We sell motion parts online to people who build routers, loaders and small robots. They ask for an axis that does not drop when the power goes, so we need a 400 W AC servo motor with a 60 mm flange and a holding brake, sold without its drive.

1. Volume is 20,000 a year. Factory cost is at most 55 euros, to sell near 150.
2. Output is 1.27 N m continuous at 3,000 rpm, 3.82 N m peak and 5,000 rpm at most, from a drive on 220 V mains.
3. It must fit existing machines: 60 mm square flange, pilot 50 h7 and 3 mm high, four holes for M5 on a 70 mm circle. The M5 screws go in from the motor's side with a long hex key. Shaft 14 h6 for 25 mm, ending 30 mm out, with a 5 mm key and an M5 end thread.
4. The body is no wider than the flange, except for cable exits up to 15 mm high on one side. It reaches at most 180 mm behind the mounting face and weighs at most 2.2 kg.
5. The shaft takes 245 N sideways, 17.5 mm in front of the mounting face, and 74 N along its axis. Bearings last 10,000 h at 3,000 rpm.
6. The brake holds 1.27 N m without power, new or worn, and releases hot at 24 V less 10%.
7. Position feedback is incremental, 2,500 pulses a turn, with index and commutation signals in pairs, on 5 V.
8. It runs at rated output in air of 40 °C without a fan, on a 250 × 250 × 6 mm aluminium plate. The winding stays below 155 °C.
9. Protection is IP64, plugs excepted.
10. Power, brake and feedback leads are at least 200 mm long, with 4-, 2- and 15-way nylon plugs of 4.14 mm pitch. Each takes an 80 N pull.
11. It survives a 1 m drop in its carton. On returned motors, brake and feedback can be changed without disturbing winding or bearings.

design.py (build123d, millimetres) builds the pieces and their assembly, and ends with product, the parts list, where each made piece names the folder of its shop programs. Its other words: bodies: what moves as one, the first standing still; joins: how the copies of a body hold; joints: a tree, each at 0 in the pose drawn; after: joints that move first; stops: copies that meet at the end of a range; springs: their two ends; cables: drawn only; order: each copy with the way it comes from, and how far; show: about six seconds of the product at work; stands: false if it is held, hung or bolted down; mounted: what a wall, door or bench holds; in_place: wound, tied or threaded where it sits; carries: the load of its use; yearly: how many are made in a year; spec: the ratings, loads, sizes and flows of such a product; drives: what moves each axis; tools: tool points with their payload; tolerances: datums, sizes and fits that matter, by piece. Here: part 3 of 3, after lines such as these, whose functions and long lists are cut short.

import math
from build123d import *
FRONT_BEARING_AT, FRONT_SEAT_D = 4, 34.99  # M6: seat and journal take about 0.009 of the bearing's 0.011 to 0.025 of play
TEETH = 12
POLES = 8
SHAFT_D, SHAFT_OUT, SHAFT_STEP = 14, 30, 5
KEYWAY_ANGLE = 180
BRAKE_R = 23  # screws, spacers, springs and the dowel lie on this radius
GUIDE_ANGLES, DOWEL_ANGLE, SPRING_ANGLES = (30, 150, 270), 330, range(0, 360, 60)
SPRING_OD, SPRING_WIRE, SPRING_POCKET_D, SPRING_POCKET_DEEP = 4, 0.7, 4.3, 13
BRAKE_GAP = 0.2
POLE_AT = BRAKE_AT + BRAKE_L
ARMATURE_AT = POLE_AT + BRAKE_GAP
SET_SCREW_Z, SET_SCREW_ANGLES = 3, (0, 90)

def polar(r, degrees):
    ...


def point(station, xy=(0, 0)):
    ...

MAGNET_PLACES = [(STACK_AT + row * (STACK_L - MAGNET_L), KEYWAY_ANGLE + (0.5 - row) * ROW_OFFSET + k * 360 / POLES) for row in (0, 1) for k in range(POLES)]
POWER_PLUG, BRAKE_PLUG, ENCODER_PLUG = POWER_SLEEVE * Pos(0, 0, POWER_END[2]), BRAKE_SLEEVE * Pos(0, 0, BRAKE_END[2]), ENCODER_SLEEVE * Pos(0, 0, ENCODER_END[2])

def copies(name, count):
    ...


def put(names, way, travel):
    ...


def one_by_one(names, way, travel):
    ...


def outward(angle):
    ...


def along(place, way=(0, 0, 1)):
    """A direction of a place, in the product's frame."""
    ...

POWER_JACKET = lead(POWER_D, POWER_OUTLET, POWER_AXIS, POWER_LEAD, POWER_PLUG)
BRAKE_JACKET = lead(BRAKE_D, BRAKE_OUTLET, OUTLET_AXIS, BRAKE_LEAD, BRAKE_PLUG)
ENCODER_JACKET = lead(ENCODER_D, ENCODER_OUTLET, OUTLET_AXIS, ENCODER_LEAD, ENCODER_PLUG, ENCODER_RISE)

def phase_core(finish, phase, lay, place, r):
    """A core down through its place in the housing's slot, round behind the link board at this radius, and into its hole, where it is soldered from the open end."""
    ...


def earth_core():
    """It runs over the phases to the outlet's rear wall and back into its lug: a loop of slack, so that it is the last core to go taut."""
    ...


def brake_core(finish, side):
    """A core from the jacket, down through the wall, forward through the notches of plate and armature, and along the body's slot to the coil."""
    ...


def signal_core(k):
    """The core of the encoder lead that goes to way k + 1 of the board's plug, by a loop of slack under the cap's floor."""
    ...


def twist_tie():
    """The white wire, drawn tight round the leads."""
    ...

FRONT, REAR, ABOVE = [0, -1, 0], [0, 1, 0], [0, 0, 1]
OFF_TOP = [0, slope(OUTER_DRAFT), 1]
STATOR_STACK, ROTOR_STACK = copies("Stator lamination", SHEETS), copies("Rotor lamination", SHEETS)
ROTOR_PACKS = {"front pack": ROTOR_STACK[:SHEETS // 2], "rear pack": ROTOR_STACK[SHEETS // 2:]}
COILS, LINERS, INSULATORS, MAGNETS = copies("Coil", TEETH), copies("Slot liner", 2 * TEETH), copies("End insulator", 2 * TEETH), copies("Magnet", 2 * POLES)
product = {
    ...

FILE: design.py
    "joins": [
        *[[a, b, "weld"] for a, b in zip(STATOR_STACK, STATOR_STACK[1:])],
        *[[sheet, "Stator housing-1", "press"] for sheet in STATOR_STACK],
        *[[a, b, "weld"] for pack in ROTOR_PACKS.values() for a, b in zip(pack, pack[1:])],
        *[[sheet, "Shaft-1", "glue"] for sheet in ROTOR_STACK],  # retaining compound; the key carries the torque, and the pressed balance rings clamp both packs
        # The glue of the winding is the varnish in which it is dipped.
        *[[name, STATOR_STACK[0 if k < TEETH else -1], "glue"] for k, name in enumerate(INSULATORS)],
        *[[a, b, "glue"] for a, b in zip(LINERS, COILS + COILS)],
        *[[a, b, "tie"] for a, b in zip(COILS + COILS, INSULATORS)],
        *[[name, "Link board-1", "solder"] for name in COILS],
        *[[name, f"{other}-{k // POLES + 1}", "glue"] for k, name in enumerate(MAGNETS) for other in ("Balance ring", "Magnet tape")],
        *[[name, "Shaft-1", "press"] for name in ("Balance ring-1", "Balance ring-2", "Front bearing inner ring-1", "Rear bearing inner ring-1")],
        *[[f"{name} key-1", "Shaft-1", "press"] for name in ("Output", "Rotor", "Brake")],
        ["Front bearing outer ring-1", "Front flange-1", "press"],
        # The squeezed O-ring grips the rear bearing by friction only, and lets it slide under the wave washer
        ["Bearing O-ring-1", "Rear housing-1", "press"],
        ["Bearing O-ring-1", "Rear bearing outer ring-1", "press"],
        ["Shaft seal-1", "Front flange-1", "press"],  # its rubber jacket is 0.2 oversize, but drawn at the size of its name
        ["Bore circlip-1", "Front flange-1", "snap"],
        ["Shaft circlip-1", "Shaft-1", "snap"],
        ["Hub circlip-1", "Shaft-1", "snap"],
        ["Brake dowel-1", "Rear housing-1", "press"],
        ["Brake coil-1", "Brake body-1", "glue"],  # potted in epoxy
        ["Encoder magnet-1", "Encoder hub-1", "glue"],
        ["Warning sign-1", "Encoder cap-1", "glue"],
        ["Board socket-1", "Encoder board-1", "solder"],
        ["Board plug-1", "Board socket-1", "press"],  # a latch, which a hand undoes
        # Each sleeve is shrunk onto its lead and ends against the plug, which hangs on its crimped cores
        *[[f"{lead} sleeve-1", f"{lead} plug-1", "glue"] for lead in ("Power", "Brake", "Encoder")],
        *[[f"{lead} plug cap-1", f"{lead} plug-1", "press"] for lead in ("Power", "Encoder")],
    ],
    "joints": [
        {"name": "shaft", "type": "hinge", "on": "frame", "moves": "rotor", "at": point(FRONT_BEARING_AT), "axis": FRONT, "after": {"brake": BRAKE_GAP}},
        # The springs close the brake, and its coil draws the armature open.
        {"name": "brake", "type": "slide", "on": "frame", "moves": "armature", "at": point(ARMATURE_AT), "axis": FRONT, "range": [0, BRAKE_GAP]},
    ],
    "stops": [
        {"joint": "brake", "at": 0, "between": ["Armature-1", "Friction disc-1"]},
        {"joint": "brake", "at": BRAKE_GAP, "between": ["Armature-1", "Brake body-1"]},
    ],
    "springs": [
        {"copy": name, "from": ["frame", point(POLE_AT - SPRING_POCKET_DEEP, polar(BRAKE_R, a))], "to": ["armature", point(ARMATURE_AT, polar(BRAKE_R, a))]}
        for name, a in zip(copies("Brake spring", 6), SPRING_ANGLES)
    ],
    "drives": [
        {"joint": "shaft", "by": ["Coil-1", "Magnet-1"], "rated": 1.27, "peak": 3.82, "speed": 30000, "brake": True},  # 5,000 rpm at most, 3,000 rated
    ],
    "tools": [{"on": "Shaft-1", "at": point(-(SHAFT_OUT + SHAFT_STEP) / 2), "payload_kg": 25}],
    # The drive stands in a cabinet: it has the mains switch, the fuses and the stop input, which takes the torque off and drops the brake.
    # Phases U, V, W: from the drive's inverter, 220 V, 2.8 A rated and 8.5 A peak, by the power lead (4 x 0.75 mm2) to the link board and the coils.
    # Earth: by the power lead's fourth core to the earth lug, on a masked pad of the stator housing under the power outlet; bare spigots and threads carry it to the other shells.
    # Brake: from the drive's brake output, 24 V, 0.51 A, by the brake lead (2 x 0.3 mm2) to the brake coil; the drive has its fuse and surge diode.
    # Encoder: from the drive's encoder port, 5 V, 0.2 A, by the encoder lead (14 x 0.08 mm2 and a screen), which takes A, B, Z, U, V, W back in pairs.
    # The screen is earthed at the drive; it ends on way 9 of the board's plug, which is kept apart from the encoder's 0 V.
    # The cores run unbroken through their jackets; inside a plug they fan out to its contacts, which is not drawn
    "cables": [
        POWER_JACKET,
        BRAKE_JACKET,
        ENCODER_JACKET,
        phase_core("red plastic", "U", 45, -1, 22),
        phase_core("white plastic", "V", 225, 1, 23),
        phase_core("black plastic", "W", 315, 0, 21.2),
        earth_core(),
        brake_core("red plastic", 1),
        brake_core("black plastic", -1),
        *[signal_core(k) for k in range(15)],
        twist_tie(),
    ],
    # Screws in metal go in with threadlocker, unless they have a spring washer.
    # Each lead's cores are threaded through its seal and the wall, and joined inside, while that shell is still open; the order leaves the leads out
    "order": [
        put("Stator housing-1", ABOVE, 10),
        # The welded stack is opened at its seam and laid straight, so that each tooth stands free for its caps, liners and winding.
        # The liners' flaps are then folded over, and the chain is rolled shut on a mandrel and welded; the steps show it shut throughout
        {"group": "stator", "steps": [
            *one_by_one(STATOR_STACK, REAR, 5),
            put(INSULATORS[:TEETH], FRONT, 10),
            put(INSULATORS[TEETH:], REAR, 10),
            put(LINERS[:TEETH], REAR, 75),
            put(LINERS[TEETH:], REAR, 75),
            *[{"put": [name], "in_place": "wound"} for name in COILS],
            put("Link board-1", REAR, 10),
        ]},
        put("@stator", FRONT, 85),
        put("Power seal-1", ABOVE, 20),
        put("Earth lug-1", ABOVE, 15),
        put("Spring washer-5", ABOVE, 15),
        put("Earth screw-1", ABOVE, 20),
        put("Power crimp ring-1", ABOVE, 15),
        put("Power outlet-1", ABOVE, 20),
        put(copies("Power outlet screw", 2), ABOVE, 20),
        *[{"group": name, "steps": one_by_one(pack, REAR, 5)} for name, pack in ROTOR_PACKS.items()],
        {"group": "rotor", "steps": [
            {"put": ["Shaft-1"]},
            put("Balance ring-1", REAR, 120),
            put("Rotor key-1", outward(KEYWAY_ANGLE), 10),
            *[put(f"@{name}", REAR, 120) for name in ROTOR_PACKS],
            put("Balance ring-2", REAR, 70),
            *[put(name, outward(a), 10) for name, (_, a) in zip(MAGNETS, MAGNET_PLACES)],
            *[{"put": [name], "in_place": "wound"} for name in copies("Magnet tape", 2)],
            put(["Rear bearing inner ring-1", "Rear bearing outer ring-1"], REAR, 60),
            put("Brake key-1", outward(KEYWAY_ANGLE), 15),
        ]},
        {"group": "front end", "steps": [
            {"put": ["Front flange-1"]},
            put("Flange O-ring-1", REAR, 15),
            put(["Front bearing inner ring-1", "Front bearing outer ring-1"], REAR, 20),
            put("Bore circlip-1", REAR, 10),
            put("@rotor", REAR, 55),
            put("Shaft circlip-1", FRONT, 40),
            put("Shaft seal-1", FRONT, 40),
        ]},
        put("@front end", FRONT, 140),
        put(copies("Spring washer", 4), FRONT, 40),
        put(copies("Flange screw", 4), FRONT, 50),
        {"group": "rear end", "steps": [
            {"put": ["Rear housing-1"]},
            put("Rear O-ring-1", FRONT, 15),
            put("Brake dowel-1", FRONT, 50),  # pressed in until it is flush with its pad
            put("Wave washer-1", FRONT, 15),
            put("Bearing O-ring-1", FRONT, 10),
        ]},
        put("@rear end", REAR, 60),
        put(copies("Rear housing screw", 4), REAR, 60),
        {"group": "brake magnet", "steps": [
            {"put": ["Brake body-1"]},
            put("Brake coil-1", REAR, 25),
            put(copies("Brake spacer", 3), REAR, 10),
            put(copies("Brake spring", 6), REAR, 20),
        ]},
        put("@brake magnet", REAR, 50),
        put("Armature-1", REAR, 30),
        put("Brake hub-1", REAR, 30),  # it slides over its key, so that no force passes the bearings
        put("Hub circlip-1", REAR, 20),
        put("Friction disc-1", REAR, 30),  # it slides free onto the hub, which centres it before the screws load the springs
        put("Brake plate-1", REAR, 20),
        put(copies("Brake screw", 3), REAR, 50),
        {"group": "encoder rotor", "steps": [{"put": ["Encoder hub-1"]}, put("Encoder magnet-1", REAR, 10)]},
        put("@encoder rotor", REAR, 15),
        *[put(name, outward(a), 30) for name, a in zip(copies("Hub set screw", 2), SET_SCREW_ANGLES)],
        put("Encoder body-1", REAR, 25),
        put(copies("Encoder washer", 2), REAR, 25),
        put(copies("Encoder screw", 2), REAR, 25),
        {"group": "board", "steps": [{"put": ["Encoder board-1"]}, put("Board socket-1", REAR, 10)]},
        put("@board", REAR, 10),
        put(copies("Board screw", 2), REAR, 15),
        put("Board plug-1", ABOVE, 25),
        {"group": "cap", "steps": [{"put": ["Encoder cap-1"]}, put("Cap O-ring-1", FRONT, 10)]},
        put("@cap", REAR, 30),
        put(copies("Cap screw", 4), REAR, 40),
        put("Warning sign-1", REAR, 20),
        put(["Brake seal-1", "Encoder seal-1"], OFF_TOP, 20),
        put(["Brake crimp ring-1", "Encoder crimp ring-1"], OFF_TOP, 15),
        put(copies("Lead outlet", 2), OFF_TOP, 20),
        put(copies("Lead outlet screw", 4), OFF_TOP, 25),
        put("Output key-1", outward(KEYWAY_ANGLE), 30),
        put(["Power sleeve-1", "Brake sleeve-1", "Encoder sleeve-1"], REAR, 5),
        *[put(f"{lead} plug-1", along(place), 10) for lead, place in (("Encoder", ENCODER_PLUG), ("Brake", BRAKE_PLUG), ("Power", POWER_PLUG))],
        *[put(f"{lead} plug cap-1", along(place), 10) for lead, place in (("Encoder", ENCODER_PLUG), ("Power", POWER_PLUG))],
    ],
    "show": [
        {"move": {"brake": BRAKE_GAP}, "seconds": 0.4},
        {"move": {"shaft": 90}, "seconds": 0.7},
        {"move": {"shaft": 180}, "seconds": 0.7},
        {"move": {"shaft": 1080}, "seconds": 2.2, "steady": True},
        {"move": {"shaft": 720}, "seconds": 1.6},
        {"move": {"brake": 0}, "seconds": 0.4},
    ],
    "stands": False,
    "mounted": ["Front flange-1"],
    "carries": [{"on": ["Shaft-1"], "newtons": 245}],
    "spec": {
        "grams": 2000,
        "volts": 220, "watts": 400, "ip": 64,  # the volts are the drive's mains, the watts are at the shaft, and the IP class leaves out the plugs
        "mates": [["Front flange-1", "PCD 70"], ["Shaft-1", "M5"]],
        "loads": [{"joint": "shaft", "newton_metres": 3.82}, {"on": "Shaft-1", "newtons": 74, "way": REAR, "at": point(-SHAFT_OUT)}],
    },
}
